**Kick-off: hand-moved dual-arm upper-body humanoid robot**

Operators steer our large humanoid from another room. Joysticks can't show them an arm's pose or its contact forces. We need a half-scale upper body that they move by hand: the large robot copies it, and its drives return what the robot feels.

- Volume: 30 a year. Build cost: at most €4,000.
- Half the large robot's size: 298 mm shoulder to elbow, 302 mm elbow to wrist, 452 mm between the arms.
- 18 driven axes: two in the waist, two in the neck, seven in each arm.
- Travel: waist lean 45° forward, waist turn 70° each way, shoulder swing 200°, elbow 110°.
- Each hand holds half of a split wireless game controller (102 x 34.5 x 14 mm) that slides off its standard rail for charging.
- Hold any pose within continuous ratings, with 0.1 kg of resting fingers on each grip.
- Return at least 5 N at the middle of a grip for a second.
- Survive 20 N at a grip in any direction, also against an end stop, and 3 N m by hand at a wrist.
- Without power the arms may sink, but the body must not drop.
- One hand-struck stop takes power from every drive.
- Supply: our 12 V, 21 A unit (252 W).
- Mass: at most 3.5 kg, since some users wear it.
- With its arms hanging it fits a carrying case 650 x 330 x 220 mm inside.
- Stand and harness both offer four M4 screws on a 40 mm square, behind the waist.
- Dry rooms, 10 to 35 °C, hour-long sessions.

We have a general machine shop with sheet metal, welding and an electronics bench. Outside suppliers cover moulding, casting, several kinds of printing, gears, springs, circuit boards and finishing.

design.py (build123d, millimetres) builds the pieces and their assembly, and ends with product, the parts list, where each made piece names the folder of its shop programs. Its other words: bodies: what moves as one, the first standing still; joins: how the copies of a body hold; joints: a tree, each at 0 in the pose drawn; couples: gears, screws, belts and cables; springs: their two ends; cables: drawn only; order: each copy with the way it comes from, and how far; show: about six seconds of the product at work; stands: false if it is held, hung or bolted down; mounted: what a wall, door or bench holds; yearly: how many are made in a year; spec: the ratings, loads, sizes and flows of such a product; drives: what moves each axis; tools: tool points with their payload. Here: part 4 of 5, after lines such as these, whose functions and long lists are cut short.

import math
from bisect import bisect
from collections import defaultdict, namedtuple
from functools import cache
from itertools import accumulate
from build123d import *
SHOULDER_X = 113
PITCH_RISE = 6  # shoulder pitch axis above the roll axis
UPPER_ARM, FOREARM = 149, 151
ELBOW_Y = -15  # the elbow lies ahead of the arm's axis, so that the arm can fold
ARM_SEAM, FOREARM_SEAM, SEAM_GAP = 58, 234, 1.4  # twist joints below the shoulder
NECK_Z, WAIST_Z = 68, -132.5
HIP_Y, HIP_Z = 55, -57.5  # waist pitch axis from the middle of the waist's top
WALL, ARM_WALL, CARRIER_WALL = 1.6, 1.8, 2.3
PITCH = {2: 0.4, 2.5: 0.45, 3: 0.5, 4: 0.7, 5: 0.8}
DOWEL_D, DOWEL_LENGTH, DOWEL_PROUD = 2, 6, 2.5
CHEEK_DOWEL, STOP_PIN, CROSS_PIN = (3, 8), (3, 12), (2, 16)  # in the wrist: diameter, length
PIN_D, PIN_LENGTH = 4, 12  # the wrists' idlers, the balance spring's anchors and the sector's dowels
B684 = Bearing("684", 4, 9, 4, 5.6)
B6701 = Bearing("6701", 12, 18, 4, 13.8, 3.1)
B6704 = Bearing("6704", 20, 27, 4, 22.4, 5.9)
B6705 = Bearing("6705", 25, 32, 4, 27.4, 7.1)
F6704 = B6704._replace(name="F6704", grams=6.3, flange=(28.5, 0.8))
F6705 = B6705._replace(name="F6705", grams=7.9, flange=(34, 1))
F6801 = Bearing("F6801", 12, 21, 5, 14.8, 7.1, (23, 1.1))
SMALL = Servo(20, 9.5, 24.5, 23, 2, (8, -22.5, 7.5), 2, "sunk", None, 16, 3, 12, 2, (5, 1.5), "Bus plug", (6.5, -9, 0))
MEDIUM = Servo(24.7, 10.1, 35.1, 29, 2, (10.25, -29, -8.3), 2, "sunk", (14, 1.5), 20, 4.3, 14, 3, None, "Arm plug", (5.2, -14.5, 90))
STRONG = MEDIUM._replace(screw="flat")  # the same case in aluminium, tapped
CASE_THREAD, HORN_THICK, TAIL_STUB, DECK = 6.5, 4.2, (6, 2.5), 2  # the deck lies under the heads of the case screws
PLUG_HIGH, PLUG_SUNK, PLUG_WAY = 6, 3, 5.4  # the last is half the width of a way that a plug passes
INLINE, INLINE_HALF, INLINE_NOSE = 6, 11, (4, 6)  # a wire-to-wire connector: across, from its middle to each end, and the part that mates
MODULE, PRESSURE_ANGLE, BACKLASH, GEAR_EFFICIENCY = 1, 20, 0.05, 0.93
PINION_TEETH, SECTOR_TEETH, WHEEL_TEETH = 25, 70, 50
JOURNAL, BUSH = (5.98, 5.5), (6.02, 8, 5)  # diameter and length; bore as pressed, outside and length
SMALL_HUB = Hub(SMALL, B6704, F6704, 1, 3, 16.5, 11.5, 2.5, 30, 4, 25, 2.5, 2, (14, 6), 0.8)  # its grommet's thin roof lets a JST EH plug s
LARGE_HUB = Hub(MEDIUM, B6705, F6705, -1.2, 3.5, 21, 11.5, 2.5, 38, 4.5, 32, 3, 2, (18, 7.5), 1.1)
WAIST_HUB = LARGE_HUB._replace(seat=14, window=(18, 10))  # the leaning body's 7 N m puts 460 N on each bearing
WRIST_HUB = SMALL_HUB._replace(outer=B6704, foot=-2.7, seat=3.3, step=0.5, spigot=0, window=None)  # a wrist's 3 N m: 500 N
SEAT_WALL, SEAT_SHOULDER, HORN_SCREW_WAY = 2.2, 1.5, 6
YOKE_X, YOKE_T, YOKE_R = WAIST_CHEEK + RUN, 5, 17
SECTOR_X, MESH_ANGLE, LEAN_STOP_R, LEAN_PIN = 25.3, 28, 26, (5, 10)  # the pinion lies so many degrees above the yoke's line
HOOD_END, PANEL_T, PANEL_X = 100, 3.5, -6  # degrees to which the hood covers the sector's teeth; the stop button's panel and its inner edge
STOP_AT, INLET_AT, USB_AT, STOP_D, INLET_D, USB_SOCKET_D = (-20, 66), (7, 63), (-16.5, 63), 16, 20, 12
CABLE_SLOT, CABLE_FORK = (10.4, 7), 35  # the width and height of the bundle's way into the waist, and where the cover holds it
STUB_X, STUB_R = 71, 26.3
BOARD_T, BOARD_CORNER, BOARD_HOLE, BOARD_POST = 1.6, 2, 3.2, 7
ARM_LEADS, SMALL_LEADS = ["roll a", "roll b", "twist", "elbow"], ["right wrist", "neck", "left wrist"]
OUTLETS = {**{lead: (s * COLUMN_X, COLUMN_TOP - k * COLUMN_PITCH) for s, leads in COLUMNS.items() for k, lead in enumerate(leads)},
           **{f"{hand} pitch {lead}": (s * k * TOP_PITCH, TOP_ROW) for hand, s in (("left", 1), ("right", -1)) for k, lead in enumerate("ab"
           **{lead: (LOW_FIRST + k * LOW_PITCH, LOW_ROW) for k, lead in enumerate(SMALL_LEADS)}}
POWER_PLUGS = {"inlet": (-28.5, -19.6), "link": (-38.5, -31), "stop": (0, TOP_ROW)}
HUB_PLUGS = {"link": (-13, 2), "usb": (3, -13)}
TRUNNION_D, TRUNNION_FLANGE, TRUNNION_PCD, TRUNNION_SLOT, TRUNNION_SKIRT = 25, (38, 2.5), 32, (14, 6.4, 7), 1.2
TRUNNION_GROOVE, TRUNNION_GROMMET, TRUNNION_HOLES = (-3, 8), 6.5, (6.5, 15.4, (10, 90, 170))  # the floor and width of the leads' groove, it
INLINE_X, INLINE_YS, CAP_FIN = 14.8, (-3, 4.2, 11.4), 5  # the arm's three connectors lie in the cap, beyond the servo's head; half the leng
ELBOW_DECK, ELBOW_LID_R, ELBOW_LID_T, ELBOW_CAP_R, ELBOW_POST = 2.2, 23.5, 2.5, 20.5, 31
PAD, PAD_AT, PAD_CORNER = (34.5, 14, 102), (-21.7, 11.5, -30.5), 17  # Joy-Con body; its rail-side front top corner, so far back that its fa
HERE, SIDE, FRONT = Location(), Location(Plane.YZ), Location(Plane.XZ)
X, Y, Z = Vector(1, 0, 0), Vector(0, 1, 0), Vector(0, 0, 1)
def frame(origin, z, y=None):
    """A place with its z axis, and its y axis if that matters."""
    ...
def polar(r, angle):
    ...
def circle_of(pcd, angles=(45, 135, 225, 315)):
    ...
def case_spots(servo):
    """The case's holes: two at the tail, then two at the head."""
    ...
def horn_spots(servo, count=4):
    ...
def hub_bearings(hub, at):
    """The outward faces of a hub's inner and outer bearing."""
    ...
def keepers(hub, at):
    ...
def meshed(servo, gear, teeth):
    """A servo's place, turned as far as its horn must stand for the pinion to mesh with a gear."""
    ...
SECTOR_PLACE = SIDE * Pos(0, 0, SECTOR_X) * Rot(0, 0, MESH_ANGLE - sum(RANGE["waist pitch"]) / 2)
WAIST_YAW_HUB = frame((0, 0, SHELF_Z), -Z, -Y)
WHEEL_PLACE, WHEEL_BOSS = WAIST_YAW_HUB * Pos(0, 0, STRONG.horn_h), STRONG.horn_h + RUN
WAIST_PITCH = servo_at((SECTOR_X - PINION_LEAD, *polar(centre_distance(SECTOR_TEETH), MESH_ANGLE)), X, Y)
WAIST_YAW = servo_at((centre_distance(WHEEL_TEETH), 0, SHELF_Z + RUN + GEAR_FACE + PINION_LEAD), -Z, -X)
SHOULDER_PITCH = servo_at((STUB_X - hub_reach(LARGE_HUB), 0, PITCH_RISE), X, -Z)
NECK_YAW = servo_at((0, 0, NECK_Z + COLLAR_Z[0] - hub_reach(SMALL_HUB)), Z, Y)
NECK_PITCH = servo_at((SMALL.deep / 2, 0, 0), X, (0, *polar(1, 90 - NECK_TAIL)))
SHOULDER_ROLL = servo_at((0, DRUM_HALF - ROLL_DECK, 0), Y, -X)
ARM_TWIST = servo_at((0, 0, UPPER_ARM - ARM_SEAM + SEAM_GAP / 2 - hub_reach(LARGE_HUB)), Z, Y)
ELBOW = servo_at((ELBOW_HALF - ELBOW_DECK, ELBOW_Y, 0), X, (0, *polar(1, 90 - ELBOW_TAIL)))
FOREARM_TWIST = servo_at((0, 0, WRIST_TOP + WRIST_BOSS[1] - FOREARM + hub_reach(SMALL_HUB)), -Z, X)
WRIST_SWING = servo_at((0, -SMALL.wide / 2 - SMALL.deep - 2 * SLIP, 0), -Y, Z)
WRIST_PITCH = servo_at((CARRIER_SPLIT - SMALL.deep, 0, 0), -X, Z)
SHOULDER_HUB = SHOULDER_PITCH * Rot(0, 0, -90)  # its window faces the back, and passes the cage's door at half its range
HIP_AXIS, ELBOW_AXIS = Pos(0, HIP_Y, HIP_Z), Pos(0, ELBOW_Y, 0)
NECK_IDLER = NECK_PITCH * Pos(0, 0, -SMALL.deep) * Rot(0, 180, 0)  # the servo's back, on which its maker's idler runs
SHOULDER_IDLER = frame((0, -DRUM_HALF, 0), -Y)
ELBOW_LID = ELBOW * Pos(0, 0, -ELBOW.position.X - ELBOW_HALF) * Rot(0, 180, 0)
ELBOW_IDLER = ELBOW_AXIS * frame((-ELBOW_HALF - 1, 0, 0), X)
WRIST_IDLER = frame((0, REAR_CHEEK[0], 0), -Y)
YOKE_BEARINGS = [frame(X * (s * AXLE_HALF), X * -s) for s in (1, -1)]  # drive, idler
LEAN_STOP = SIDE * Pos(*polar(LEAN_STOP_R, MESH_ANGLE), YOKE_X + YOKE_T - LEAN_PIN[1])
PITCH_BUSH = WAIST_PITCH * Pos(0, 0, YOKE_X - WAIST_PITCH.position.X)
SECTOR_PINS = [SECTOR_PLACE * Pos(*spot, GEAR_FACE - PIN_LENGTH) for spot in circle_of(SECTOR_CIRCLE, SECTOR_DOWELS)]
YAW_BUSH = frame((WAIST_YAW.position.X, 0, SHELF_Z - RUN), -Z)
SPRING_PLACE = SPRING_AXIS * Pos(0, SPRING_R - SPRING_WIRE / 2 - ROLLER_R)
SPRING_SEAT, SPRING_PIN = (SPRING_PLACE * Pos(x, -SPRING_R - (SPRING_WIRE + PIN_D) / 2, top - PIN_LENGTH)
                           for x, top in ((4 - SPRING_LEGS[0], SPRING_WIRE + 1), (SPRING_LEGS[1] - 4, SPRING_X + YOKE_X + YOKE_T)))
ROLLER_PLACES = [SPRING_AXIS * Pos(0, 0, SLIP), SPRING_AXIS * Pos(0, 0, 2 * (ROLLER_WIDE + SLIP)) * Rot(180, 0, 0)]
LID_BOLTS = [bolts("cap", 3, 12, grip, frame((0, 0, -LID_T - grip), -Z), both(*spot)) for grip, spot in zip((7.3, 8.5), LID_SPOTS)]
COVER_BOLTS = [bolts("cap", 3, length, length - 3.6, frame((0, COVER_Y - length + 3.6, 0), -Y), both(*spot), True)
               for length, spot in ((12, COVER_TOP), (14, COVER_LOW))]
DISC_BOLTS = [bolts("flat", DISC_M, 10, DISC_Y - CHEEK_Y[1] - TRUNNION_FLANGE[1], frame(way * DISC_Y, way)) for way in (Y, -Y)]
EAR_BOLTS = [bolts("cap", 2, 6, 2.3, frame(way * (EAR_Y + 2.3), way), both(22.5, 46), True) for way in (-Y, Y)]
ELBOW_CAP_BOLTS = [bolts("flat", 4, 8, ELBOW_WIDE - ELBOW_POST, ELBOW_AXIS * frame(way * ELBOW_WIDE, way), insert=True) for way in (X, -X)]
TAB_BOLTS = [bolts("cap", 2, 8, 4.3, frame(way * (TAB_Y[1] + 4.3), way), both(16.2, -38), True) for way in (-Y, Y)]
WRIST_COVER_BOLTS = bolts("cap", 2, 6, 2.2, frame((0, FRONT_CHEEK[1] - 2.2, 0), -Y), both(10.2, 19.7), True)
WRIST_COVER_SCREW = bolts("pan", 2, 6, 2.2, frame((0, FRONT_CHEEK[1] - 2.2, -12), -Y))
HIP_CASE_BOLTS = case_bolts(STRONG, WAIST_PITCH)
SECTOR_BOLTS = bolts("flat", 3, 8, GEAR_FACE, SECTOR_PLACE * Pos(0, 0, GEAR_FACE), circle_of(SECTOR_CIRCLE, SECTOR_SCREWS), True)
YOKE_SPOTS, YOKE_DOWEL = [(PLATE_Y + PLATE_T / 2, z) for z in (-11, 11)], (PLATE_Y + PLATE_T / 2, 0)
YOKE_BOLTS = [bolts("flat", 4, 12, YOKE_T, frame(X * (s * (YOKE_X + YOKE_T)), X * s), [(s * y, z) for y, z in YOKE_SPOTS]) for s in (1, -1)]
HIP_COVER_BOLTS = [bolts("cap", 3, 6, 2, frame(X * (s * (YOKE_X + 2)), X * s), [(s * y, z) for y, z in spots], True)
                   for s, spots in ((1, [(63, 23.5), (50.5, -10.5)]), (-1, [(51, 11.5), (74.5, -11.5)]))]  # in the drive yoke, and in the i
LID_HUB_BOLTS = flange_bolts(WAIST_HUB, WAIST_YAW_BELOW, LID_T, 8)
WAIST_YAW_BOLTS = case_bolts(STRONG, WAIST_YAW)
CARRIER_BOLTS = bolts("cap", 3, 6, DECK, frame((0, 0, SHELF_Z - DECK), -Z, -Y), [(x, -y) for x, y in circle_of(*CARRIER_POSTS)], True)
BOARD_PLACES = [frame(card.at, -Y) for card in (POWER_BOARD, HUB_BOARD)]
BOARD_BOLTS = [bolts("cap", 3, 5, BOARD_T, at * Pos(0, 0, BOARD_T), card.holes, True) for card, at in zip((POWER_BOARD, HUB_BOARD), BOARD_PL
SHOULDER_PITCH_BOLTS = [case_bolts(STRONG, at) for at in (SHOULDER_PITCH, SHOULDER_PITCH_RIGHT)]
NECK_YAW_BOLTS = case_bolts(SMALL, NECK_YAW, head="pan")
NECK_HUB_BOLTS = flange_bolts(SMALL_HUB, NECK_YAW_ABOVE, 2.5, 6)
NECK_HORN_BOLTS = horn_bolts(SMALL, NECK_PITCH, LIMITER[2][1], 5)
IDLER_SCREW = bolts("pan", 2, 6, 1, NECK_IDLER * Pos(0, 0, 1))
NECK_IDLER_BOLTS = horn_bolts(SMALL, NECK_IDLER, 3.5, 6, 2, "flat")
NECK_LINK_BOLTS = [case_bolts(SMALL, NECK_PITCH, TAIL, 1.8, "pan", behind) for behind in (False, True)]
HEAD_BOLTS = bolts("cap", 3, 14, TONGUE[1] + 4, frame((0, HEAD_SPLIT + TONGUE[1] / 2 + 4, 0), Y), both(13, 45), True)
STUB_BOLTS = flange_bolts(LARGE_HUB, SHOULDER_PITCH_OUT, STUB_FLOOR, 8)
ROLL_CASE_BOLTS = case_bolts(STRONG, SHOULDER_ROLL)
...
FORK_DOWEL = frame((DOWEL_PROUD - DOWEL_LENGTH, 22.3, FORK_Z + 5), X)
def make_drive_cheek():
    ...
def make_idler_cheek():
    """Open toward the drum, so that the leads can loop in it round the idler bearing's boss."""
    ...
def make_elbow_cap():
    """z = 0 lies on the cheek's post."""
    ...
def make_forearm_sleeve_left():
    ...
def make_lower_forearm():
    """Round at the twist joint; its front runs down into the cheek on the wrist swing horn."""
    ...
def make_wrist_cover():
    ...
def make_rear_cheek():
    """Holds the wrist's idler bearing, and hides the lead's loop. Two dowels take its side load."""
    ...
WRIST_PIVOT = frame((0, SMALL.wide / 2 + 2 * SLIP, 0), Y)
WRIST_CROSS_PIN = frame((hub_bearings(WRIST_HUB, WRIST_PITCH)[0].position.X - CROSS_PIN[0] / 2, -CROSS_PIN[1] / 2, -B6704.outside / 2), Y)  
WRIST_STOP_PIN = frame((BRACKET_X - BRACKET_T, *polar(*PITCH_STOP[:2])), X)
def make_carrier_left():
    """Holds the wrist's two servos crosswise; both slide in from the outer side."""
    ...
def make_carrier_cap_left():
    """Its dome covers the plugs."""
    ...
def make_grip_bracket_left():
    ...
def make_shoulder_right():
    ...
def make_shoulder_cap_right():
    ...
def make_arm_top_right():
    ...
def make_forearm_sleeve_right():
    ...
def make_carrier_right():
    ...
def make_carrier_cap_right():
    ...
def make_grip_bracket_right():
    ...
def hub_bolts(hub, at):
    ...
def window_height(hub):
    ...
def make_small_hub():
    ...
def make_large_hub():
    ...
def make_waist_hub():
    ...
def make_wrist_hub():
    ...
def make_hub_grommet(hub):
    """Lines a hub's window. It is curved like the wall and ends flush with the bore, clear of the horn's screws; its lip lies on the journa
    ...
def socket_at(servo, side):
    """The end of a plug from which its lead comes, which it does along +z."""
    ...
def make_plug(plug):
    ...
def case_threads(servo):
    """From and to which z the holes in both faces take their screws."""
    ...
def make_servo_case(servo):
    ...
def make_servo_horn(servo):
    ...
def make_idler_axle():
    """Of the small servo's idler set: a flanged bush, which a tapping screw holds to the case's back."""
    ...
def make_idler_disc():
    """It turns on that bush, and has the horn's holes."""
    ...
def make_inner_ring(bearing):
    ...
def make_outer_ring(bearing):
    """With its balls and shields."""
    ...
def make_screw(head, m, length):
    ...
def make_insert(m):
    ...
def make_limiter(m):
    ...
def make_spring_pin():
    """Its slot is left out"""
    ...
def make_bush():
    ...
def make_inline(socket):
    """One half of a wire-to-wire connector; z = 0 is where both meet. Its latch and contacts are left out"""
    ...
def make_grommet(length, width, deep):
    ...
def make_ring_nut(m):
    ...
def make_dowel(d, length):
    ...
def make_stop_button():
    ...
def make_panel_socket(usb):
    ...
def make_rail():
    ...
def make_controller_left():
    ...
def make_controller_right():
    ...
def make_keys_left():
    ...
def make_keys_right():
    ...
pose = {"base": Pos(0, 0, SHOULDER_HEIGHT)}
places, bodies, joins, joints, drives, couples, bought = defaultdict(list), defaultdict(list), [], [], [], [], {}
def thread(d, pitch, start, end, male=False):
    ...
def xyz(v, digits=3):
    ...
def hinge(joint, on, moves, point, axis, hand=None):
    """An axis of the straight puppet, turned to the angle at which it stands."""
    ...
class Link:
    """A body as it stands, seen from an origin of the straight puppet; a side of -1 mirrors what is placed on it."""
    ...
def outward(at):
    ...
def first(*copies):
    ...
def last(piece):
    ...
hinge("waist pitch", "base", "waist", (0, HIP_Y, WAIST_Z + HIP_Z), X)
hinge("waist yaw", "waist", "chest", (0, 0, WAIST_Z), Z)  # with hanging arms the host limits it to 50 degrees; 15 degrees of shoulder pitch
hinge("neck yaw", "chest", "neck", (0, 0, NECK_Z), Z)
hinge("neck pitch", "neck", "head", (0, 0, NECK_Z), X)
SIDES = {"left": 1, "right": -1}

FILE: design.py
for hand, s in SIDES.items():
    shoulder, wrist, parent = (s * SHOULDER_X, 0, 0), (s * SHOULDER_X, 0, -UPPER_ARM - FOREARM), "chest"
    for joint, body, point, axis in [
        ("shoulder pitch", "shoulder", (s * STUB_X, 0, PITCH_RISE), -X),
        ("shoulder roll", "arm top", shoulder, Y * -s),
        ("arm twist", "upper arm", (s * SHOULDER_X, 0, -ARM_SEAM), Z * -s),
        ("elbow", "forearm", (s * SHOULDER_X, ELBOW_Y, -UPPER_ARM), -X),
        ("forearm twist", "lower forearm", (s * SHOULDER_X, 0, -FOREARM_SEAM), Z * -s),
        ("wrist swing", "wrist", wrist, Y * -s),
        ("wrist pitch", "grip", wrist, -X),
    ]:
        hinge(joint, parent, f"{hand} {body}", point, axis, hand)
        parent = f"{hand} {body}"


# ================================================================ Drives, bearings and hubs in their places

# Case, type, grams, rated torque (N m); then volts, stall torque (N m), degrees a second, stall current (A).
# The STS types are rated as their maker rates them; the small one at a fifth of its stall at 12 V. All horns are aluminium.
# In the worst reach waist pitch is left with 3.5 N m against or beyond its spring, and waist yaw with 2.4. Through their gears they are rated 4.1 and 2.9.
SERVOS = {
    "Shoulder servo": (STRONG, "STS3250, 345:1", 74.5, 1.57, 12, 4.9, 451, 4.2),
    "Arm servo": (MEDIUM, "STS3215 12 V type, 345:1", 55, 0.98, 12, 2.94, 270, 2.7),
    "Wrist servo": (SMALL, "XC330-T181, 181:1", 23, 0.16, 11.1, 0.76, 624, 0.8),
}
VOLTS, SUPPLY_AMPS = 12, 21


def drive(joint, kind, by, ratio=1):
    *_, rated, _, peak, speed, _ = SERVOS[kind]
    gain = ratio * GEAR_EFFICIENCY if ratio > 1 else 1
    drives.append({"joint": joint, "by": by, "rated": round(rated * gain, 2), "peak": round(peak * gain, 2), "speed": round(speed / ratio), "brake": False})


def plugged(size, at, link, case, sides=(1, -1)):
    return [step for side in sides for step in link.press(size.plug, at * socket_at(size, side), case, -outward(at))]


def servo(joint, kind, at, case_link, horn_link, *moves, plugs=(1, -1), extra=None):
    """A servo with its leads plugged in, brought to its place."""
    case, horn = case_link.fit(f"{kind} case", at), horn_link.fit(f"{kind} horn", at)
    drive(joint, kind, [case, horn] if next(j["on"] for j in joints if j["name"] == joint) == case_link.body else [horn, case])
    return case_link.bring(f"{joint} servo", first(case, horn) + plugged(SERVOS[kind][0], at, case_link, case, plugs) + (extra or []), *moves)


def spinning(body, link, at):
    """A body that turns all round on a link, about the z axis of a place."""
    pose[body] = pose[link.body]
    joints.append({"name": body, "type": "hinge", "on": link.body, "moves": body, "at": xyz(link.point(at.position)), "axis": xyz(outward(at))})
    return Link(body, link.origin)


def geared_servo(joint, at, link, gear, gear_at, teeth, *moves):
    """A servo of the waist. Its horn and pinion are a body of their own, which follows the joint."""
    body, phase, kind = f"{joint} pinion", meshed(at, gear_at, teeth), "Shoulder servo"
    rotor = spinning(body, link, at)
    case, horn, pinion = link.fit(f"{kind} case", at), rotor.fit(f"{kind} horn", phase), rotor.fit("Pinion", phase * Pos(0, 0, STRONG.horn_h))
    drive(joint, kind, [case, horn], teeth / PINION_TEETH)
    couples.append({"follows": body, "drive": joint, "ratio": -teeth / PINION_TEETH, "between": [pinion, gear]})
    steps = link.bring(f"{joint} servo", first(case, horn) + plugged(STRONG, at, link, case), *moves)
    return steps, rotor.put(pinion, outward(at), 20) + rotor.screw(pinion_bolts(phase))


def rings(size, at, seat_link, host, shaft_link):
    """A bearing whose outer ring is tight in its seat."""
    place = at * Pos(0, 0, -size.width)
    outer, inner = seat_link.fit(f"Bearing {size.name} outer ring", place), shaft_link.fit(f"Bearing {size.name} inner ring", place)
    joins.append([outer, host, "press"])
    return [outer, inner]


def bearing(size, at, seat_link, host, shaft_link):
    return seat_link.put(rings(size, at, seat_link, host, shaft_link), outward(at), 25)


def hub(piece, size, at, seat_link, host, horn_link):
    """A hub takes its bearings, dowel and grommet on the bench, and goes into its seats as one. Leads are threaded afterwards."""
    way, place = outward(at), at * Pos(0, 0, size.servo.horn_h)
    steps = first(copy := horn_link.fit(piece, place))
    for kind, face in zip((size.outer, size.inner), hub_bearings(size, at)[::-1]):
        steps += seat_link.put(pair := rings(kind, face, seat_link, host, horn_link), -way, 25)
        joins.append([pair[1], copy, "press"])
    steps += horn_link.press("Dowel 2x6", dowel_at(size, at), copy, way, "glue")
    if size.window:
        steps += horn_link.press("Grommet {}x{}".format(*size.window), place, copy, Plane(at).y_dir, "glue")
    held = seat_link.screw(keepers(size, at)) if size.outer.flange else seat_link.press("Spring pin", WRIST_CROSS_PIN, host, Y, travel=30)
    return horn_link.bring(f"{copy} with its bearings", steps, way * 35) + held + horn_link.screw(hub_bolts(size, at))


# ================================================================ Cables
# Supply: an external 12 V 21 A unit, which trips on overload, feeds the keyed 25 A inlet in the hip cover. Two 14 AWG wires and
#   a Mega-Fit plug (21 A steady) take it to the power board. Holding the worst pose draws 7 A, and a whole arm at stall 16 A.
# Power board: a 15 A fuse, which is sure to open from 20.3 A, then a 31 A relay. Its coil runs through the stop button (a two-core lead),
#   so the button cuts every drive; a diode in that loop keeps the relay open on a reversed supply.
# Behind the relay a shunt regulator burns what a back-driven joint feeds back. It starts at 13 V, over any 12 V unit or three charged cells,
#   and puts 12.5 W into 14 W of wire-wound resistors. Should a wrong supply keep it on, a thermal fuse between them drops the relay.
# 19 outlets, each with a 3 A resettable fuse, a 3 A plug and a three-wire lead of its own; no servo passes on another's current, but at wrist and neck:
#   12 V: waist pitch, waist yaw, each shoulder pitch and roll (4.2 A at stall): two leads each, one to each socket
#   12 V: each arm twist and elbow (2.7 A): one lead
#   11.1 V from a 3 A regulator each: each forearm twist, then wrist pitch, then wrist swing (2.4 A together): one lead
#   11.1 V likewise: neck yaw, then neck pitch (1.6 A together): one lead
#   A Schottky diode across each regulator returns to the rail what its servos feed back.
# Hub board: 5 V, 50 mA from the host's USB; by the link lead it drives the half-duplex data wire of all outlets, at 1 Mbit/s.
#   The host speaks to the two makes of servo in turn, each in its own protocol.
# Each servo holds its own driver and 12-bit encoder. The waist's horns turn 168 and 320 degrees, so that these stay absolute.
#   There are no brakes or fans; air passes through slits in the chest's back, the hip cover and the shoulder caps.
#   The controllers have their own cells, and talk by radio.
# Each lead is threaded, plug first, when its hub is in place; turning the hub then winds its slack loop on. A shoulder's five leads
#   hang in a loop under its hub instead, from which the pitch draws 40 mm at most. The arm's three part at connectors in the shoulder cap.
# Leads are tied off at each grommet and plugged into the boards; the ties and the boards' plugs are left out

cables = []

WIRE_D, USB_D = 2.6, 3  # 14 AWG thin wall, USB 2.0
LEAD_D, WRIST_D, FLAT_D = 2.2, 1.7, 0.8  # thin-wall wires: 24 and 26 AWG twisted, 26 AWG side by side
BUNDLE = [(0.45, -0.5), (0.45, 0.5), (-0.45, -1), (-0.45, 0), (-0.45, 1)]  # five leads, in diameters


def run(link, *corners):
    return [(link.body, link.point(p)) for p in corners]


def side_by_side(way, link, offsets):
    """The ways of a bundle's leads; the offsets hold across its first stretch, and turn with it at each corner."""
    heads = [(b[1] - a[1]).normalized() for a, b in zip(way, way[1:])]
    lanes = []
    for offset in map(link.way, offsets):
        lanes.append([])
        for (body, corner), before, after in zip(way, [heads[0], *heads], [*heads, heads[-1]]):
            offset -= before * (offset.dot(before + after) / before.dot(before + after))
            lanes[-1].append((body, corner + offset))
    return lanes


def cable(d, way, finish="black rubber"):
    """Each corner of its way is rounded to three diameters, or as near as its room allows."""
    heads = [(b[1] - a[1]).normalized() for a, b in zip(way, way[1:])]
    cuts = [0, *(3.1 * d * math.tan(math.radians(a.get_angle(b)) / 2) for a, b in zip(heads, heads[1:])), 0]
    room = [min(1, 0.99 * (b[1] - a[1]).length / (p + q + 1e-9)) for a, b, p, q in zip(way, way[1:], cuts, cuts[1:])]
    through = [[way[0][0], xyz(way[0][1], 2), xyz(heads[0])]]
    for k, (body, corner) in enumerate(way[1:-1], 1):
        cut = cuts[k] * min(room[k - 1], room[k])
        for point, head in ((corner - heads[k - 1] * cut, heads[k - 1]), (corner + heads[k] * cut, heads[k])):
            if (point - Vector(through[-1][1])).length > 1:
                through.append([body, xyz(point, 2), xyz(head)])
    cables.append({"d": d, "finish": finish, "through": [*through, [way[-1][0], xyz(way[-1][1], 2), xyz(heads[-1])]]})


def seen(at, *points):
    return [(at * Pos(p)).position for p in points]


def from_plug(size, at, side, out):
    """Straight out of a plug's end."""
    return seen(at * socket_at(size, side), (0, 0, 0), (0, 0, out))


def past_notch(size, at, side, out):
    """Out of a plug sideways, through the notch in the case."""
    return seen(at * socket_at(size, side), (0, 0, 1.4), (-side * out, 0, 1.8))


def round_hub(size, at, r, start, turn):
    """Round a hub as slack, under the keepers' posts, and up to its window; then the corner in its bore."""
    z, count, past = size.servo.horn_h + window_height(size), round(abs(turn) / 52), -math.copysign(size.window[0] / 5, turn)
    loop = [(*polar(r, start + turn * k / count), z - (2 if k < count - 1 else 0)) for k in range(count)]
    return seen(at, *loop, (past, r + 3, z)), seen(at, (past / 3, -1, z))[0]


def on_board(board, spot, out, shift=0):
    return seen(BOARD_PLACES[board] * Pos(spot[0] + shift, spot[1]), (0, 0, BOARD_T), (0, 0, out))


# ================================================================ The puppet, from the base out

def waist_steps():
    waist, barrel, hip = Link("waist", (0, 0, WAIST_Z)), *(Link(body, (0, HIP_Y, WAIST_Z + HIP_Z)) for body in ("waist", "base"))
    steps = first(housing := waist.fit("Waist housing")) + barrel.set_inserts(housing, SECTOR_BOLTS)
    for at, way in ((SPRING_SEAT, -X), *((at, X) for at in SECTOR_PINS)):
        steps += barrel.press("Dowel 4x12", at, housing, way, travel=30)
    steps += barrel.press("Waist axle", SIDE, housing, X, travel=80)
    steps += barrel.put(gear := barrel.fit("Pitch sector", SECTOR_PLACE), X, 25) + barrel.screw(SECTOR_BOLTS)
    for link, at in zip((barrel, spinning("outer spring roller", barrel, ROLLER_PLACES[1])), ROLLER_PLACES):
        steps += link.put(link.fit("Spring roller", at), -X, 30)

    motor, pinion = geared_servo("waist pitch", WAIST_PITCH, hip, gear, SECTOR_PLACE, SECTOR_TEETH, X * -4.8, Y * 70)
    panel = first(cover := hip.fit("Hip cover")) + hip.set_inserts(cover, *HIP_COVER_BOLTS) + motor + hip.screw(HIP_CASE_BOLTS) + pinion
    for piece, nut, at, wall, way_in in (("Stop button", "Ring nut M16", STOP_PLACE, PANEL_T, 29), ("Power inlet", "Ring nut M20", INLET_PLACE, WALL, 29.5),
                                         ("USB socket", "Ring nut M12", USB_PLACE, WALL, 17)):
        panel += hip.put(hip.fit(piece, at), outward(at), 35) + [{"put": [hip.fit(nut, at * Pos(0, 0, -wall))], "path": [xyz(outward(at) * -way_in), [0, -70, 0]]}]
    steps += hip.bring("hip", panel, Vector(0, *polar(3, MESH_ANGLE)), Y * 60)

    def yoke(piece, at):
        steps = first(copy := hip.fit(piece)) + bearing(F6801, at, hip, copy, barrel)
        joins.append([last("Waist axle"), last("Bearing F6801 inner ring"), "press"])
        return steps

    arm = yoke("Drive yoke", YOKE_BEARINGS[0]) + hip.press("Bush", PITCH_BUSH, last("Drive yoke"), -X) + hip.press("Dowel 5x10", LEAN_STOP, last("Drive yoke"), -X, "glue")
    steps += hip.bring("drive yoke", arm, X * 25) + hip.screw(HIP_COVER_BOLTS[0])
    back = first(plate := hip.fit("Mounting plate"))
    for way in (X, -X):
        back += hip.press("Dowel 2x6", frame(way * (YOKE_X + DOWEL_PROUD - DOWEL_LENGTH), way) * Pos(way.X * YOKE_DOWEL[0], 0), plate, way, "glue")
    steps += hip.bring("plate", back, X * -80) + hip.screw(YOKE_BOLTS[0])
    # The spring's long leg parks on its ledge. With the waist leaned back to its stop the yoke's pin passes that leg free, and takes it up on the way forward.
    steps += hip.put(hip.fit("Balance spring", SPRING_PLACE), -X, 30)
    arm = yoke("Idler yoke", YOKE_BEARINGS[1]) + hip.press("Dowel 4x12", SPRING_PIN, last("Idler yoke"), -X, "glue")
    return steps + hip.bring("idler yoke", arm, X * -25) + hip.screw(YOKE_BOLTS[1], HIP_COVER_BOLTS[1])


def chest_steps():
    chest, below, waist, neck = Link("chest"), Link("waist"), Link("waist", (0, 0, WAIST_Z)), Link("neck")
    steps = first(shell := chest.fit("Chest shell")) + chest.set_inserts(shell, *COVER_BOLTS) + chest.set_inserts(shell, *BOARD_BOLTS, travel=85)
    steps += chest.press("Bush", YAW_BUSH, shell, -Z, travel=30) + [{"put": [wheel := below.fit("Yaw wheel", WHEEL_PLACE)], "path": [[0, 0, 28], [0, -70, 0]]}]
    steps += hub("Waist hub", WAIST_HUB, WAIST_YAW_HUB, chest, shell, below)
    motor, pinion = geared_servo("waist yaw", WAIST_YAW, chest, wheel, WHEEL_PLACE, WHEEL_TEETH, Z * 20)
    carrier = first(copy := chest.fit("Yaw carrier")) + chest.set_inserts(copy, CARRIER_BOLTS) + motor + chest.screw(WAIST_YAW_BOLTS) + pinion
    steps += chest.bring("yaw carrier", carrier, Z * 26, X * -12, Y * -80) + chest.screw(CARRIER_BOLTS)
    for hand, s in SIDES.items():
        half, stub = Link("chest", side=s), Link(f"{hand} shoulder", side=s)
        steps += servo(f"{hand} shoulder pitch", "Shoulder servo", SHOULDER_PITCH, half, stub, X * -14, Y * -65) + half.screw(SHOULDER_PITCH_BOLTS[0])
        steps += hub("Large hub", LARGE_HUB, SHOULDER_HUB, half, shell, stub)
    steps += servo("neck yaw", "Wrist servo", NECK_YAW, chest, neck, Z * -8, Y * -75) + chest.screw(NECK_YAW_BOLTS) + hub("Small hub", SMALL_HUB, NECK_YAW, chest, shell, neck)
    steps += [{"put": [chest.fit("Hub board", BOARD_PLACES[1])], "path": [[0, -10, 0], [0, 0, 12], [0, -70, 0]]}] + chest.screw(BOARD_BOLTS[1], travel=85)
    steps += chest.put(chest.fit("Power board", BOARD_PLACES[0]), -Y, 40) + chest.screw(BOARD_BOLTS[0])
    steps += waist.put(waist.fit("Waist lid"), -Z, 20) + waist.screw(LID_HUB_BOLTS)
    return chest.bring("chest", steps, Z * 30) + waist.screw(*LID_BOLTS, travel=90)


def head_steps():
    neck, head, tail = Link("neck", (0, 0, NECK_Z)), Link("head", (0, 0, NECK_Z)), -Plane(NECK_PITCH).y_dir
    barrel = first(post := neck.fit("Neck post")) + neck.set_limiters(post, NECK_HORN_BOLTS)
    steps = neck.bring("neck post", barrel, Z * 20) + neck.screw(NECK_HUB_BOLTS)
    idler_set = head.put([head.fit("Idler axle", NECK_IDLER), neck.fit("Idler disc", NECK_IDLER)], -X, 15) + head.screw(IDLER_SCREW)
    link = first(head.fit("Neck link")) + servo("neck pitch", "Wrist servo", NECK_PITCH, head, neck, tail * -40, plugs=(-1,), extra=idler_set) + head.screw(*NECK_LINK_BOLTS)
    steps += head.bring("neck link", link, tail * 45) + neck.screw(NECK_HORN_BOLTS, NECK_IDLER_BOLTS)
    face = first(shell := head.fit("Face shell")) + head.set_inserts(shell, HEAD_BOLTS)
    return steps + head.bring("face", face, Y * -45) + head.put(head.fit("Head back"), Y, 45) + head.screw(HEAD_BOLTS, travel=50)


def arm_links(hand):
    """Each body of an arm, seen from the shoulder, the elbow or the wrist."""
    s = SIDES[hand]
    drops = {"shoulder": 0, "elbow": UPPER_ARM, "wrist": UPPER_ARM + FOREARM}
    return lambda body, joint, side=s: Link(f"{hand} {body}", (s * SHOULDER_X, 0, -drops[joint]), side)


def elbow_steps(hand):
    """Both arms have the same elbow, with the horn toward +x."""
    upper, fore = (arm_links(hand)(body, "elbow", 1) for body in ("upper arm", "forearm"))
    drum = first(housing := upper.fit("Elbow drum")) + upper.set_inserts(housing, ELBOW_LID_BOLTS, *EAR_BOLTS)
    drum += servo(f"{hand} elbow", "Arm servo", ELBOW, upper, fore, X * -50, plugs=(1,)) + upper.screw(ELBOW_CASE_BOLTS)
    drum += upper.put(lid := upper.fit("Elbow lid", ELBOW_LID), -X, 20) + upper.screw(ELBOW_LID_BOLTS)
    for k, (piece, way) in enumerate((("Drive cheek", X), ("Idler cheek", -X))):
        cheek = first(copy := fore.fit(piece)) + fore.set_inserts(copy, ELBOW_CAP_BOLTS[k], *(b._replace(seats=[p for p in b.seats if p.position.dot(way) > 0]) for b in TAB_BOLTS))
        if piece == "Drive cheek":
            cheek += fore.set_limiters(copy, ELBOW_HORN_BOLTS) + fore.press("Dowel 2x6", FORK_DOWEL, copy, -X, "glue")
        else:
            cheek += bearing(B6701, ELBOW_IDLER, fore, copy, upper)
            joins.append([lid, last("Bearing 6701 inner ring"), "press"])
        drum += fore.bring(f"{hand} {piece.lower()}", cheek, way * 40) + ([] if k else fore.screw(ELBOW_HORN_BOLTS))
        drum += fore.put(fore.fit("Elbow cap", ELBOW_AXIS * frame(way * ELBOW_POST, way)), way, 15) + fore.screw(ELBOW_CAP_BOLTS[k])
    return upper.bring(f"{hand} elbow", drum, Z * -35) + upper.screw(*EAR_BOLTS)


def wrist_steps(hand):
    lower, wrist, grip = (arm_links(hand)(body, "wrist") for body in ("lower forearm", "wrist", "grip"))
    fork = first(body := lower.fit("Lower forearm")) + lower.set_inserts(body, REAR_CHEEK_BOLTS, WRIST_COVER_BOLTS) + lower.set_limiters(body, SWING_HORN_BOLTS)
    steps = lower.bring(f"{hand} lower forearm", fork, Z * -25) + lower.screw(WRIST_HUB_BOLTS, travel=100)

    block = first(carrier := wrist.fit(f"Carrier {hand}"))
    block += servo(f"{hand} wrist pitch", "Wrist servo", WRIST_PITCH, wrist, grip, X * 35) + wrist.screw(PITCH_CASE_BOLTS)
    block += servo(f"{hand} wrist swing", "Wrist servo", WRIST_SWING, wrist, lower, X * 30, plugs=(-1,)) + wrist.screw(SWING_CASE_BOLTS)
    block += wrist.put(wrist.fit(f"Carrier cap {hand}"), X, 20) + wrist.screw(CARRIER_CAP_BOLTS) + hub("Wrist hub", WRIST_HUB, WRIST_PITCH, wrist, carrier, grip)
    steps += wrist.bring(f"{hand} carrier", block, Y * 70) + lower.screw(SWING_HORN_BOLTS)
    steps += lower.put(lower.fit("Wrist cover"), -Y, 25) + lower.screw(WRIST_COVER_BOLTS, WRIST_COVER_SCREW)

    # The idler's pin takes its bearing on the bench, standing on the anvil. As the cheek goes on, the pin slides into the carrier, wet with epoxy.
    copy, pin = lower.fit("Rear cheek"), wrist.fit("Dowel 4x12", WRIST_PIVOT)
    idler = first(pin) + lower.put(pair := rings(B684, WRIST_IDLER, lower, copy, wrist), Y, 25)
    joins.extend([[pin, pair[1], "press"], [pin, carrier, "glue"]])
    cheek = first(copy) + lower.bring(f"{hand} wrist idler", idler, Y * -25)
    for at in REAR_CHEEK_DOWELS:
        cheek += lower.press("Dowel 3x8", at * Pos(0, 0, -CHEEK_DOWEL[1] / 2), copy, -Y)
    steps += lower.bring(f"{hand} rear cheek", cheek, Y * 20) + lower.screw(REAR_CHEEK_BOLTS)
    bracket = first(bar := grip.fit(f"Grip bracket {hand}")) + grip.press("Dowel 3x12", WRIST_STOP_PIN, bar, X, "glue")
    bracket += grip.put(rail := grip.fit("Rail", Pos(PAD_AT) * RAIL_TURN[hand]), X, 15) + grip.screw(RAIL_BOLTS)
    steps += grip.bring(f"{hand} bracket", bracket, X * -20) + grip.screw(BRACKET_BOLTS)
    controller = [grip.fit(f"{piece} {hand}", Pos(PAD_AT)) for piece in ("Controller", "Keys")]
    joins.append([controller[0], rail, "snap"])
    return steps + grip.put(controller, -Z, 110)


RAIL_TURN = {"left": HERE, "right": Pos(0, PAD[1], 0) * Rot(0, 0, 180)}


def arm_steps(hand):
    link = arm_links(hand)
    shoulder, top = link("shoulder", "shoulder"), link("arm top", "shoulder")
    steps = shoulder.put(housing := shoulder.fit(f"Shoulder {hand}"), X, 20) + shoulder.screw(STUB_BOLTS, travel=80) + bearing(B6705, SHOULDER_IDLER, shoulder, housing, top)
    ring = last("Bearing 6705 inner ring")
    steps += servo(f"{hand} shoulder roll", "Shoulder servo", SHOULDER_ROLL, shoulder, top, X * 75) + shoulder.screw(ROLL_CASE_BOLTS)

    upper, above = link("upper arm", "elbow", 1), link("arm top", "elbow", 1)
    arm = first(sleeve := upper.fit("Arm sleeve")) + servo(f"{hand} arm twist", "Arm servo", ARM_TWIST, upper, above, Z * -40, plugs=(1,)) + upper.screw(ARM_TWIST_BOLTS)
    arm += hub("Large hub", LARGE_HUB, ARM_TWIST, upper, sleeve, above)
    fork = first(copy := top.fit(f"Arm top {hand}")) + top.set_inserts(copy, *TRUNNION_BOLTS)
    arm += top.bring(f"{hand} arm top", fork, Z * 15) + top.screw(ARM_HUB_BOLTS, travel=90) + elbow_steps(hand)

    fore, below = link("forearm", "elbow"), link("lower forearm", "elbow")
    twist = first(sleeve := fore.fit(f"Forearm sleeve {hand}")) + servo(f"{hand} forearm twist", "Wrist servo", FOREARM_TWIST, fore, below, Z * 35) + fore.screw(FOREARM_TWIST_BOLTS)
    twist += hub("Small hub", SMALL_HUB, FOREARM_TWIST, fore, sleeve, below)
    arm += fore.bring(f"{hand} forearm", twist, Z * -25) + fore.screw(*TAB_BOLTS) + wrist_steps(hand)
    steps += top.bring(f"{hand} arm", arm, Vector(70, 0, -50))

    for k, (piece, at) in enumerate(zip(("Drive trunnion", "Idler trunnion"), TRUNNION_PLACES)):
        if piece == "Drive trunnion":
            steps += top.put(top.fit(piece, at), Y, 20) + top.screw(ROLL_HORN_BOLTS)
        else:
            steps += top.press(piece, at, ring, -Y) + top.press("Trunnion grommet", at * Pos(0, -TRUNNION_SLOT[2], trunnion_profile(False)[0][1]), last(piece), -Y)
        steps += top.screw(TRUNNION_BOLTS[k]) + top.put(top.fit("Shoulder disc", at), outward(at), 20) + top.screw(DISC_BOLTS[k])

    # The tested arm is plugged in last: its three leads come in by the trunnion, and meet the chest's in the open drum.
    cap = first(copy := shoulder.fit(f"Shoulder cap {hand}"))
    for at in INLINE_PLACES:
        cap += shoulder.press("Inline socket", at, copy, Z, travel=25) + shoulder.press("Inline plug", at, last("Inline socket"), -Z, travel=15)
    return steps + shoulder.bring(f"{hand} shoulder cap", cap, X * 35) + shoulder.screw(SHOULDER_CAP_BOLTS)


def closing_steps():
    chest = Link("chest")
    return chest.put(chest.fit("Chest cover"), -Y, 30) + chest.screw(*COVER_BOLTS)


def lay_trunk_cables():
    chest, below, waist = Link("chest"), Link("waist"), Link("waist", (0, 0, WAIST_Z))
    hip, barrel = (Link(body, (0, HIP_Y, WAIST_Z + HIP_Z)) for body in ("base", "waist"))
    neck, head = Link("neck"), Link("head", (0, 0, NECK_Z))
    inlet, usb, button = (seen(at, (0, 0, -deep))[0] for at, deep in ((INLET_PLACE, 18), (USB_PLACE, 15), (STOP_PLACE, 26)))

    # Six cables in two rows: through the shelf, round the yaw hub, down its bore, and in a slack bow over the axle to the hip cover's fork
    loop, corner = round_hub(WAIST_HUB, WAIST_YAW_HUB, 25.5, 262, 188)
    way = (run(chest, (-38, -3, -94), (-38, -3, loop[0].Z), (-33, 20, loop[0].Z), *loop) + run(below, corner + Y * 3) + run(waist, (0, 4, -9))
           + run(barrel, (0, -44, 20), (0, -26, 7), (0, -9, 23), (0, 9, 19), (0, 18, 0)) + run(hip, (0, CABLE_FORK + 2, 0)))
    minus, plus, data, pitch_a, pitch_b, stop = side_by_side(way, chest, [(x, y, 0) for y in (-1.5, 1.5) for x in (3.1, 0, -3.1)])

    def feed(lane, high, *corners):
        """From a socket of the power board forward and down, then back under its edge to the lane."""
        body, top = lane[0]
        return run(chest, *corners, (corners[-1].X, corners[-1].Y, high - 94)) + [(body, top + Z * high)] + lane[1:]

    x, y = POWER_PLUGS["inlet"]
    cable(WIRE_D, feed(minus, 14, *on_board(0, (x, y - 2.75), 10)) + run(hip, (3, 48, -1), (9.5, 63, 1), inlet + X * 2.5))
    cable(WIRE_D, feed(plus, 18, *on_board(0, (x, y + 2.75), 14)) + run(hip, (0, 50, -1), (3.5, 63, 1), inlet - X * 3.5), "red rubber")
    cable(WRIST_D, feed(stop, 28.5, *on_board(0, POWER_PLUGS["stop"], 21), Vector(-36.5, -36.5, 10)) + run(hip, (-3, 47, 1.5), (*STOP_AT, 2), button), "yellow rubber")
    cable(USB_D, run(chest, *on_board(1, HUB_PLUGS["usb"], 13), (-47, 4, -80)) + data + run(hip, (-3, 47, -2), (*USB_AT, -2), usb))
    for lane, lead, side in ((pitch_a, "waist pitch a", 1), (pitch_b, "waist pitch b", -1)):
        plug = from_plug(STRONG, WAIST_PITCH, side, 8)
        cable(LEAD_D, feed(lane, 24.5 - 1.5 * side, *on_board(0, OUTLETS[lead], 15.5 + side * 1.2)) + run(hip, (1.5 + 1.5 * side, 44, 2), (plug[1].X, 47 + side, 8 + 3 * side), *plug[::-1]))
    for lead, side in (("waist yaw a", 1), ("waist yaw b", -1)):
        start, plug = on_board(0, OUTLETS[lead], 15.5 + side * 1.2), from_plug(STRONG, WAIST_YAW, side, 8)
        cable(LEAD_D, run(chest, *start, (27 + side, start[1].Y, plug[1].Z), *plug[::-1]))
    cable(LEAD_D, run(chest, *on_board(0, POWER_PLUGS["link"], 13), (-43, -31, -58), *on_board(1, HUB_PLUGS["link"], 15)[::-1]), "grey rubber")

    cable(LEAD_D, run(chest, *on_board(0, OUTLETS["neck"], 13), (15, -31, -59), (8, 16, -54), (2, 16, -25), *from_plug(SMALL, NECK_YAW, 1, 9)[::-1]))
    loop, corner = round_hub(SMALL_HUB, NECK_YAW, 15, 205, 245)
    cable(WRIST_D, run(chest, *from_plug(SMALL, NECK_YAW, -1, 8), (14.5, 17, -3), (13.5, 27, 6), (14, 26, 19), (26, 4, 21), (26, 0, loop[0].Z), *loop)
          + run(neck, corner + Y * 1.5, (5, -1, 47.5), (-3, -4.5, 52), (-5, 3, 54.2)) + run(head, *past_notch(SMALL, NECK_PITCH, -1, 6.5)[::-1]))


def lay_arm_cables(hand):
    link, s = arm_links(hand), SIDES[hand]
    chest, half, stub = Link("chest"), Link("chest", side=s), Link(f"{hand} shoulder", side=s)
    shoulder, fore, lower, wrist = link("shoulder", "shoulder"), link("forearm", "elbow"), link("lower forearm", "wrist"), link("wrist", "wrist")
    top, above, upper, cheek = link("arm top", "shoulder", 1), link("arm top", "elbow", 1), link("upper arm", "elbow", 1), link("forearm", "elbow", 1)
    gap, slot = LEAD_D + 0.1, -TRUNNION_SLOT[2]

    # Over the board's top edge, and down between the servos
    for k, (lead, side) in enumerate((("pitch a", -1), ("pitch b", 1))):
        plug, (start, out) = from_plug(STRONG, SHOULDER_PITCH, side, 10 - 2.5 * k), on_board(0, OUTLETS[f"{hand} {lead}"], 13)
        over = [(25 + 3 * k, out.Y, 32), (25 + 3 * k, -12.5, 32), (11 + gap * k, -13, 16), (plug[1].X, -12.5, -2)]
        cable(LEAD_D, run(chest, start, out) + run(half, *over, *plug[::-1]))

    # Five leads in two rows: down beside the board, through a hanging loop, up into the cage's door, through the pitch hub and over the roll servo's tail
    x = seen(SHOULDER_HUB, (0, 0, STRONG.horn_h + window_height(LARGE_HUB) - 0.2))[0].X
    way = run(half, (47.5, -29, -18), (47.5, -29, -44), (48, -20, -61), (54, -3, -66), (x, 13, -58), (x, 19.5, -40), (x, 19.5, PITCH_RISE)) + run(stub, (x, 0, PITCH_RISE), (x + 9, 0, PITCH_RISE))
    lanes = side_by_side(way, half, [(u * gap, -v * gap, 0) for u, v in BUNDLE])
    onward = side_by_side(run(shoulder, (-45, 0, 7.5), (-37.6, 0, 15), (-27, 0, 17)), shoulder, [(u * gap * 0.7, v * gap, -u * gap * 0.7) for u, v in BUNDLE])
    starts = [run(chest, *on_board(0, OUTLETS[f"{hand} {lead}"], 13 + gap * (k % 2))) + lanes[k][:-1] + onward[k] for k, lead in enumerate(ARM_LEADS)]
    wrist_lead = on_board(0, OUTLETS[f"{hand} wrist"], 13)
    under = [wrist_lead[1] + (0, 0, -13)] if s > 0 else [(4, -31, -59), (-6, -12, -57), (-42, -12, -59)]  # the right one passes behind the inlet's plug
    starts.append(run(chest, *wrist_lead, *under) + lanes[-1][2 if s > 0 else 3:-1] + onward[-1])
    for start, side in zip(starts, (-1, 1)):
        cable(LEAD_D, start + run(shoulder, (-19 + 2 * side, -15.5, 16.5), *from_plug(STRONG, SHOULDER_ROLL, side, 9.5)[::-1]))
    for start, y in zip(starts[2:], INLINE_YS):
        cable(LEAD_D, start + run(shoulder, (-4, y, 23), (INLINE_X, y, INLINE_HALF + 8), (INLINE_X, y, INLINE_HALF)))

    # The arm's three go on from the connectors, flat: in a loop round the idler, through its slot, down the front cheek, through the twist hub and round it
    starts = [run(shoulder, (INLINE_X, y, -INLINE_HALF), (INLINE_X, y, -18 - gap * k)) for k, y in enumerate(INLINE_YS)]
    arcs = side_by_side(run(shoulder, *((x, -16, z) for x, z in ((15.9, -20.3), (15.9, 9), (10, 19), (-1, 19), (-5.5, 9)))), shoulder, [(gap * k, 0, gap * k) for k in (1, 0, -1)])
    loop, corner = round_hub(LARGE_HUB, ARM_TWIST, 20.5, 330, -240)
    way = run(top, (0, -12.5, slot), (0, -30.6, slot + 0.6), (0, -30, -17), (0, -26, -27), (0, -23, -39), (0, 0, -46)) + run(above, corner, loop[-1]) + run(upper, *loop[-2::-1])
    flat = side_by_side(way, top, [(s * gap * k, 0, 0) for k in (-1, 0, 1)])
    twist, elbow, onward = (start + arc + lane + run(upper, (-21.4, y, loop[0].Z), (-21.4, y, 61), (-15.6, y, 53))
                            for start, arc, lane, y in zip(starts, arcs, flat, (2, -0.5, -3)))
    cable(LEAD_D, twist + run(upper, (-15.6, 2, 36), (-12, 10, 28), *from_plug(MEDIUM, ARM_TWIST, 1, 11)[::-1]))
    notch = [(-8, y, z) for y, z in ((-16, 17.5), (-18, 18.5))]
    cable(LEAD_D, elbow + run(upper, (-15.6, -3, 37), notch[0], (-23, *notch[0][1:]), *from_plug(MEDIUM, ELBOW, 1, 12)[::-1]))
    cable(LEAD_D, onward + run(upper, (-15.6, -6, 37), notch[1], (-24, *notch[1][1:]))
          + run(cheek, *((-24, ELBOW_Y + y, z) for y, z in circle_of(38, (150, 205, 260))), (-23, -5, -24), (-20, -1, -31)) + run(fore, *from_plug(SMALL, FOREARM_TWIST, 1, 7)[::-1]))

    loop, corner = round_hub(SMALL_HUB, FOREARM_TWIST, 15.5, 215, 235)
    window, low = -B6704.outside / 2 - SEAT_WALL - 3.2, PLUG_SUNK - SMALL.deep - 7.2
    deck = seen(FOREARM_TWIST, (window, 3, low), (window, 3, SMALL.horn_h + window_height(SMALL_HUB) - 2))
    cable(WRIST_D, run(fore, *from_plug(SMALL, FOREARM_TWIST, -1, 7.2), *deck, *loop) + run(link("lower forearm", "elbow"), corner)
          + run(lower, (0, 0, 46), (0, 19.6, 39), (0, 19.6, 18), (-11, 19.6, 5), (-11, 19.6, -11), (8.5, 19.6, -11))
          + run(wrist, (11.5, 19.6, -1), (13.5, 6, -3), (19, -6, -3), (19.5, -3, 7), *from_plug(SMALL, WRIST_PITCH, 1, 8)[::-1]))
    cable(FLAT_D, run(wrist, *from_plug(SMALL, WRIST_PITCH, -1, 7), *past_notch(SMALL, WRIST_SWING, -1, 10)[::-1]))


order = waist_steps() + chest_steps() + head_steps() + arm_steps("left") + arm_steps("right") + closing_steps()
lay_trunk_cables()
for hand in SIDES:
    lay_arm_cables(hand)


def copies(piece, shape):
    return [place * shape for place in places[piece]]


if __name__ == "__main__":
    assembly = Compound(children=[
        *copies("Waist housing", make_waist_housing()),  # Waist housing
        *copies("Waist axle", make_waist_axle()),  # Waist axle
        *copies("Pitch sector", make_pitch_sector()),  # Pitch sector
        *copies("Spring roller", make_spring_roller()),  # Spring roller
        *copies("Pinion", make_pinion()),  # Pinion
        *copies("Drive yoke", make_drive_yoke()),  # Drive yoke
        *copies("Hip cover", make_hip_cover()),  # Hip cover
        *copies("Mounting plate", make_mounting_plate()),  # Mounting plate
        *copies("Balance spring", make_balance_spring()),  # Balance spring
        *copies("Idler yoke", make_idler_yoke()),  # Idler yoke
        *copies("Chest shell", make_chest_shell()),  # Chest shell
        *copies("Yaw wheel", make_yaw_wheel()),  # Yaw wheel
        *copies("Yaw carrier", make_yaw_carrier()),  # Yaw carrier
        *copies("Power board", make_power_board()),  # Power board
        *copies("Hub board", make_hub_board()),  # Hub board

        *copies("Large hub", make_large_hub()),  # Large hub
        *copies("Small hub", make_small_hub()),  # Small hub
        *copies("Waist hub", make_waist_hub()),  # Waist hub
        *copies("Waist lid", make_waist_lid()),  # Waist lid
        *copies("Neck post", make_neck_post()),  # Neck post
        *copies("Neck link", make_neck_link()),  # Neck link
        *copies("Face shell", make_face_shell()),  # Face shell
        *copies("Head back", make_head_back()),  # Head back
        *copies("Shoulder left", make_shoulder_left()),  # Shoulder left
        *copies("Shoulder cap left", make_shoulder_cap_left()),  # Shoulder cap left
        *copies("Arm sleeve", make_arm_sleeve()),  # Arm sleeve
        *copies("Arm top left", make_arm_top_left()),  # Arm top left
        *copies("Elbow drum", make_elbow_drum()),  # Elbow drum
        *copies("Elbow lid", make_elbow_lid()),  # Elbow lid
        *copies("Drive cheek", make_drive_cheek()),  # Drive cheek
        *copies("Elbow cap", make_elbow_cap()),  # Elbow cap
        *copies("Idler cheek", make_idler_cheek()),  # Idler cheek
        *copies("Forearm sleeve left", make_forearm_sleeve_left()),  # Forearm sleeve left
        *copies("Lower forearm", make_lower_forearm()),  # Lower forearm
        *copies("Carrier left", make_carrier_left()),  # Carrier left
        *copies("Carrier cap left", make_carrier_cap_left()),  # Carrier cap left
        *copies("Wrist hub", make_wrist_hub()),  # Wrist hub
        *copies("Wrist cover", make_wrist_cover()),  # Wrist cover
        *copies("Rear cheek", make_rear_cheek()),  # Rear cheek
        *copies("Grip bracket left", make_grip_bracket_left()),  # Grip bracket left
        *copies("Drive trunnion", make_drive_trunnion()),  # Drive trunnion
        *copies("Shoulder disc", make_shoulder_disc()),  # Shoulder disc
        *copies("Idler trunnion", make_idler_trunnion()),  # Idler trunnion
        *copies("Shoulder right", make_shoulder_right()),  # Shoulder right
        *copies("Shoulder cap right", make_shoulder_cap_right()),  # Shoulder cap right
        *copies("Arm top right", make_arm_top_right()),  # Arm top right
        *copies("Forearm sleeve right", make_forearm_sleeve_right()),  # Forearm sleeve right
        *copies("Carrier right", make_carrier_right()),  # Carrier right
        *copies("Carrier cap right", make_carrier_cap_right()),  # Carrier cap right
        *copies("Grip bracket right", make_grip_bracket_right()),  # Grip bracket right
        *copies("Chest cover", make_chest_cover()),  # Chest cover
        *copies("Shoulder servo case", make_servo_case(STRONG)),  # Shoulder servo case
        *copies("Shoulder servo horn", make_servo_horn(STRONG)),  # Shoulder servo horn
        *copies("Arm servo case", make_servo_case(MEDIUM)),  # Arm servo case
        *copies("Arm servo horn", make_servo_horn(MEDIUM)),  # Arm servo horn
        *copies("Wrist servo case", make_servo_case(SMALL)),  # Wrist servo case
        *copies("Wrist servo horn", make_servo_horn(SMALL)),  # Wrist servo horn
        *copies("Idler axle", make_idler_axle()),  # Idler axle
        *copies("Idler disc", make_idler_disc()),  # Idler disc
        *copies("Bearing 684 inner ring", make_inner_ring(B684)),  # Bearing 684 inner ring
        *copies("Bearing 684 outer ring", make_outer_ring(B684)),  # Bearing 684 outer ring
        *copies("Bearing 6701 inner ring", make_inner_ring(B6701)),  # Bearing 6701 inner ring
        *copies("Bearing 6701 outer ring", make_outer_ring(B6701)),  # Bearing 6701 outer ring
        *copies("Bearing 6704 inner ring", make_inner_ring(B6704)),  # Bearing 6704 inner ring
        *copies("Bearing 6704 outer ring", make_outer_ring(B6704)),  # Bearing 6704 outer ring
        *copies("Bearing F6704 inner ring", make_inner_ring(F6704)),  # Bearing F6704 inner ring
        *copies("Bearing F6704 outer ring", make_outer_ring(F6704)),  # Bearing F6704 outer ring
        *copies("Bearing 6705 inner ring", make_inner_ring(B6705)),  # Bearing 6705 inner ring
        *copies("Bearing 6705 outer ring", make_outer_ring(B6705)),  # Bearing 6705 outer ring
        *copies("Bearing F6705 inner ring", make_inner_ring(F6705)),  # Bearing F6705 inner ring
        *copies("Bearing F6705 outer ring", make_outer_ring(F6705)),  # Bearing F6705 outer ring
        *copies("Bearing F6801 inner ring", make_inner_ring(F6801)),  # Bearing F6801 inner ring
        *copies("Bearing F6801 outer ring", make_outer_ring(F6801)),  # Bearing F6801 outer ring
        *copies("Bush", make_bush()),  # Bush
        *copies("Controller left", make_controller_left()),  # Controller left
        *copies("Keys left", make_keys_left()),  # Keys left
        *copies("Controller right", make_controller_right()),  # Controller right
        *copies("Keys right", make_keys_right()),  # Keys right
        *copies("Rail", make_rail()),  # Rail
        *copies("Bus plug", make_plug("Bus plug")),  # Bus plug
        *copies("Arm plug", make_plug("Arm plug")),  # Arm plug
        *copies("Inline socket", make_inline(socket=True)),  # Inline socket
        *copies("Inline plug", make_inline(socket=False)),  # Inline plug
        *copies("Stop button", make_stop_button()),  # Stop button
        *copies("Power inlet", make_panel_socket(usb=False)),  # Power inlet
        *copies("USB socket", make_panel_socket(usb=True)),  # USB socket
        *copies("Ring nut M16", make_ring_nut(STOP_D)),  # Ring nut M16
        *copies("Ring nut M20", make_ring_nut(INLET_D)),  # Ring nut M20
        *copies("Ring nut M12", make_ring_nut(USB_SOCKET_D)),  # Ring nut M12
        *copies("Trunnion grommet", make_grommet(*TRUNNION_SLOT[:2], TRUNNION_GROMMET)),  # Trunnion grommet
        *copies("Grommet 14x6", make_hub_grommet(SMALL_HUB)),  # Grommet 14x6
        *copies("Grommet 18x7.5", make_hub_grommet(LARGE_HUB)),  # Grommet 18x7.5
        *copies("Grommet 18x10", make_hub_grommet(WAIST_HUB)),  # Grommet 18x10
        *copies("Compression sleeve M2", make_limiter(2)),  # Compression sleeve M2
        *copies("Compression sleeve M3", make_limiter(3)),  # Compression sleeve M3
        *copies("Spring pin", make_spring_pin()),  # Spring pin
        *copies("Dowel 2x6", make_dowel(DOWEL_D, DOWEL_LENGTH)),  # Dowel 2x6
        *copies("Dowel 3x8", make_dowel(*CHEEK_DOWEL)),  # Dowel 3x8
        *copies("Dowel 3x12", make_dowel(*STOP_PIN)),  # Dowel 3x12
        *copies("Dowel 4x12", make_dowel(PIN_D, PIN_LENGTH)),  # Dowel 4x12
        *copies("Dowel 5x10", make_dowel(*LEAN_PIN)),  # Dowel 5x10
        *copies("Cap screw M2x5", make_screw("cap", 2, 5)),  # Cap screw M2x5
        *copies("Cap screw M2x6", make_screw("cap", 2, 6)),  # Cap screw M2x6
        *copies("Cap screw M2x8", make_screw("cap", 2, 8)),  # Cap screw M2x8
        *copies("Cap screw M2.5x6", make_screw("cap", 2.5, 6)),  # Cap screw M2.5x6
        *copies("Cap screw M2.5x8", make_screw("cap", 2.5, 8)),  # Cap screw M2.5x8
        *copies("Cap screw M3x5", make_screw("cap", 3, 5)),  # Cap screw M3x5
        *copies("Cap screw M3x6", make_screw("cap", 3, 6)),  # Cap screw M3x6
        *copies("Cap screw M3x8", make_screw("cap", 3, 8)),  # Cap screw M3x8
        *copies("Cap screw M3x12", make_screw("cap", 3, 12)),  # Cap screw M3x12
        *copies("Cap screw M3x14", make_screw("cap", 3, 14)),  # Cap screw M3x14
        *copies("Countersunk screw M2x4", make_screw("flat", 2, 4)),  # Countersunk screw M2x4
        *copies("Countersunk screw M2x6", make_screw("flat", 2, 6)),  # Countersunk screw M2x6
        *copies("Countersunk screw M2.5x6", make_screw("flat", 2.5, 6)),  # Countersunk screw M2.5x6
        *copies("Countersunk screw M3x6", make_screw("flat", 3, 6)),  # Countersunk screw M3x6
        *copies("Countersunk screw M3x8", make_screw("flat", 3, 8)),  # Countersunk screw M3x8
        *copies("Countersunk screw M4x8", make_screw("flat", 4, 8)),  # Countersunk screw M4x8
        *copies("Countersunk screw M4x12", make_screw("flat", 4, 12)),  # Countersunk screw M4x12
        *copies("Countersunk screw M5x10", make_screw("flat", 5, 10)),  # Countersunk screw M5x10
        *copies("Tapping screw 2x6", make_screw("pan", 2, 6)),  # Tapping screw 2x6
        *copies("Countersunk tapping screw 2x6", make_screw("sunk", 2, 6)),  # Countersunk tapping screw 2x6
        *copies("Insert M2", make_insert(2)),  # Insert M2
        *copies("Insert M2.5", make_insert(2.5)),  # Insert M2.5
        *copies("Insert M3", make_insert(3)),  # Insert M3
        *copies("Insert M4", make_insert(4)),  # Insert M4
    ])


def servo_pieces(kind):
    size, name, grams, _, volts, stall, _, amps = SERVOS[kind]
    unit = {"bought": f"bus servo {name}, {volts} V {amps} A, {stall} N m, with driver and 12-bit absolute encoder"}
    case = [thread(size.case_m, PITCH[size.case_m], (*spot, start), (*spot, end)) for spot in case_spots(size) for start, end in case_threads(size)]
    horn = [thread(size.horn_m, PITCH[size.horn_m], (*spot, size.horn_h), (*spot, size.horn_h - HORN_THICK)) for spot in horn_spots(size)]
    body = {"finish": "black plastic", "material": "PA6"} if size.screw == "sunk" else {"finish": ANODISED, "material": "aluminium 6061-T6", "threads": case}
    return {f"{kind} case": {**unit, **body, "grams": round(0.92 * grams, 1)},
            f"{kind} horn": {**unit, "finish": "aluminium", "material": "aluminium 6061-T6", "grams": round(0.08 * grams, 1), "threads": horn}}


def made(material, finish, *names):
    return {name: {"folder": name.lower().replace(" ", "_").replace(".", "_"), "material": material, "finish": finish} for name in names}


def paired(*names):
    return [f"{name} {hand}" for name in names for hand in SIDES]


def both_arms(**angles):
    return {f"{hand} {joint.replace('_', ' ')}": angle for hand in SIDES for joint, angle in angles.items()}


BLACK, ANODISED = "#232428 paint", "black anodised"
product = {
    "name": "Dual-arm teleoperation puppet",
    "yearly": 30,
    "pieces": {
        **made("PA12", BLACK, "Hip cover", "Waist housing", "Chest shell", "Chest cover", "Neck post", "Neck link", "Face shell", "Head back",
               "Shoulder disc", "Arm sleeve", "Elbow drum", "Elbow lid", "Drive cheek", "Idler cheek", "Elbow cap", "Lower forearm", "Wrist cover", "Rear cheek",
               *paired("Shoulder", "Shoulder cap", "Arm top", "Forearm sleeve", "Carrier", "Carrier cap")),
        **made("aluminium 6061-T6", ANODISED, "Mounting plate", "Drive yoke", "Idler yoke", "Waist lid", *paired("Grip bracket")),
        **made("aluminium 6061-T6", "aluminium", "Waist hub", "Large hub", "Small hub", "Wrist hub", "Drive trunnion", "Idler trunnion", "Waist axle"),
        **made("aluminium 7075-T6", "dark grey anodised", "Pitch sector", "Yaw wheel"),
        **made("alloy steel 42CrMo4", "blackened steel", "Pinion"),
        **made("acetal (POM)", "white plastic", "Spring roller"),
        **made("PA12", "white plastic", "Yaw carrier", *("Grommet {}x{}".format(*h.window) for h in (SMALL_HUB, LARGE_HUB, WAIST_HUB))),
        **made("spring steel", "steel", "Balance spring"),
        **made("FR4", "green", "Power board", "Hub board"),
        **{name: piece for kind in SERVOS for name, piece in servo_pieces(kind).items()},
        "Idler axle": {"bought": "idler set for the XC330 servo", "finish": "black plastic", "material": "POM"},
        "Idler disc": {"bought": "idler set for the XC330 servo", "finish": "aluminium", "material": "aluminium 6061-T6",
                       "threads": [thread(SMALL.horn_m, PITCH[SMALL.horn_m], (*spot, SMALL.horn_h), (*spot, 0.1)) for spot in horn_spots(SMALL)]},
        **{f"Bearing {b.name} {ring} ring": {"bought": f"{'flanged ' * bool(b.flange)}ball bearing {b.name}ZZ, {b.bore} x {b.outside} x {b.width}",
                                             "finish": "steel", "material": "bearing steel 100Cr6", "grams": round(b.grams * share, 2)}
           for b in (B6701, B6704, F6704, B6705, F6705, F6801) for ring, share in (("inner", 0.4), ("outer", 0.6))},
        **{f"Bearing {B684.name} {ring} ring": {"bought": f"BEARING {B684.name}"} for ring in ("inner", "outer")},
        **{f"{piece} {hand}": {"bought": f"wireless game controller, Joy-Con {hand}", "finish": finish, "material": "ABS", "grams": grams}
           for hand in SIDES for piece, finish, grams in (("Controller", "#4b4e57 plastic", 45), ("Keys", "#18181a plastic", 5))},
        "Rail": {"bought": "Joy-Con slide rail", "finish": "blackened steel", "material": "stainless steel 304", "grams": 12},
        "Bus plug": {"bought": "JST EHR-3 plug, 3 A", "finish": "white plastic", "material": "PA6", "grams": 0.3},
        "Arm plug": {"bought": "Molex 5264 plug, three ways, 3 A", "finish": "white plastic", "material": "PA6", "grams": 0.3},
        **{f"Inline {half}": {"bought": f"wire-to-wire {half} Hirose DF62, three ways, keyed and latching, 4 A", "finish": "white plastic", "material": "PA6", "grams": 0.4} for half in ("socket", "plug")},
        "Stop button": {"bought": "emergency stop switch 16 mm, latching, normally closed, 24 V 3 A", "finish": "red plastic", "grams": 14,
                        "threads": [thread(STOP_D, 1, (0, 0, 0), (0, 0, -10), True)]},
        "Power inlet": {"bought": "round DC panel socket 20 mm, two poles, keyed and locking, 12 V 25 A", "finish": "black plastic", "grams": 12,
                        "threads": [thread(INLET_D, 1, (0, 0, 0), (0, 0, -9), True)]},
        "USB socket": {"bought": "USB-C panel socket with lead, 5 V", "finish": "black plastic", "grams": 5, "threads": [thread(USB_SOCKET_D, 1, (0, 0, 0), (0, 0, -9), True)]},
        **{f"Ring nut M{d}": {"bought": f"slotted ring nut M{d} x 1", "finish": "nickel", "material": "brass C360", "threads": [thread(d, 1, (0, 0, 0), (0, 0, -3))]}
           for d in (STOP_D, INLET_D, USB_SOCKET_D)},
        "Trunnion grommet": {"bought": "split oval silicone grommet for a {} x {} slot".format(*TRUNNION_SLOT), "finish": "black rubber", "material": "silicone"},
        "Bush": {"bought": "oil-filled sintered bronze bush, {:.0f} x {} x {}".format(*BUSH), "finish": "bronze", "material": "sintered bronze"},
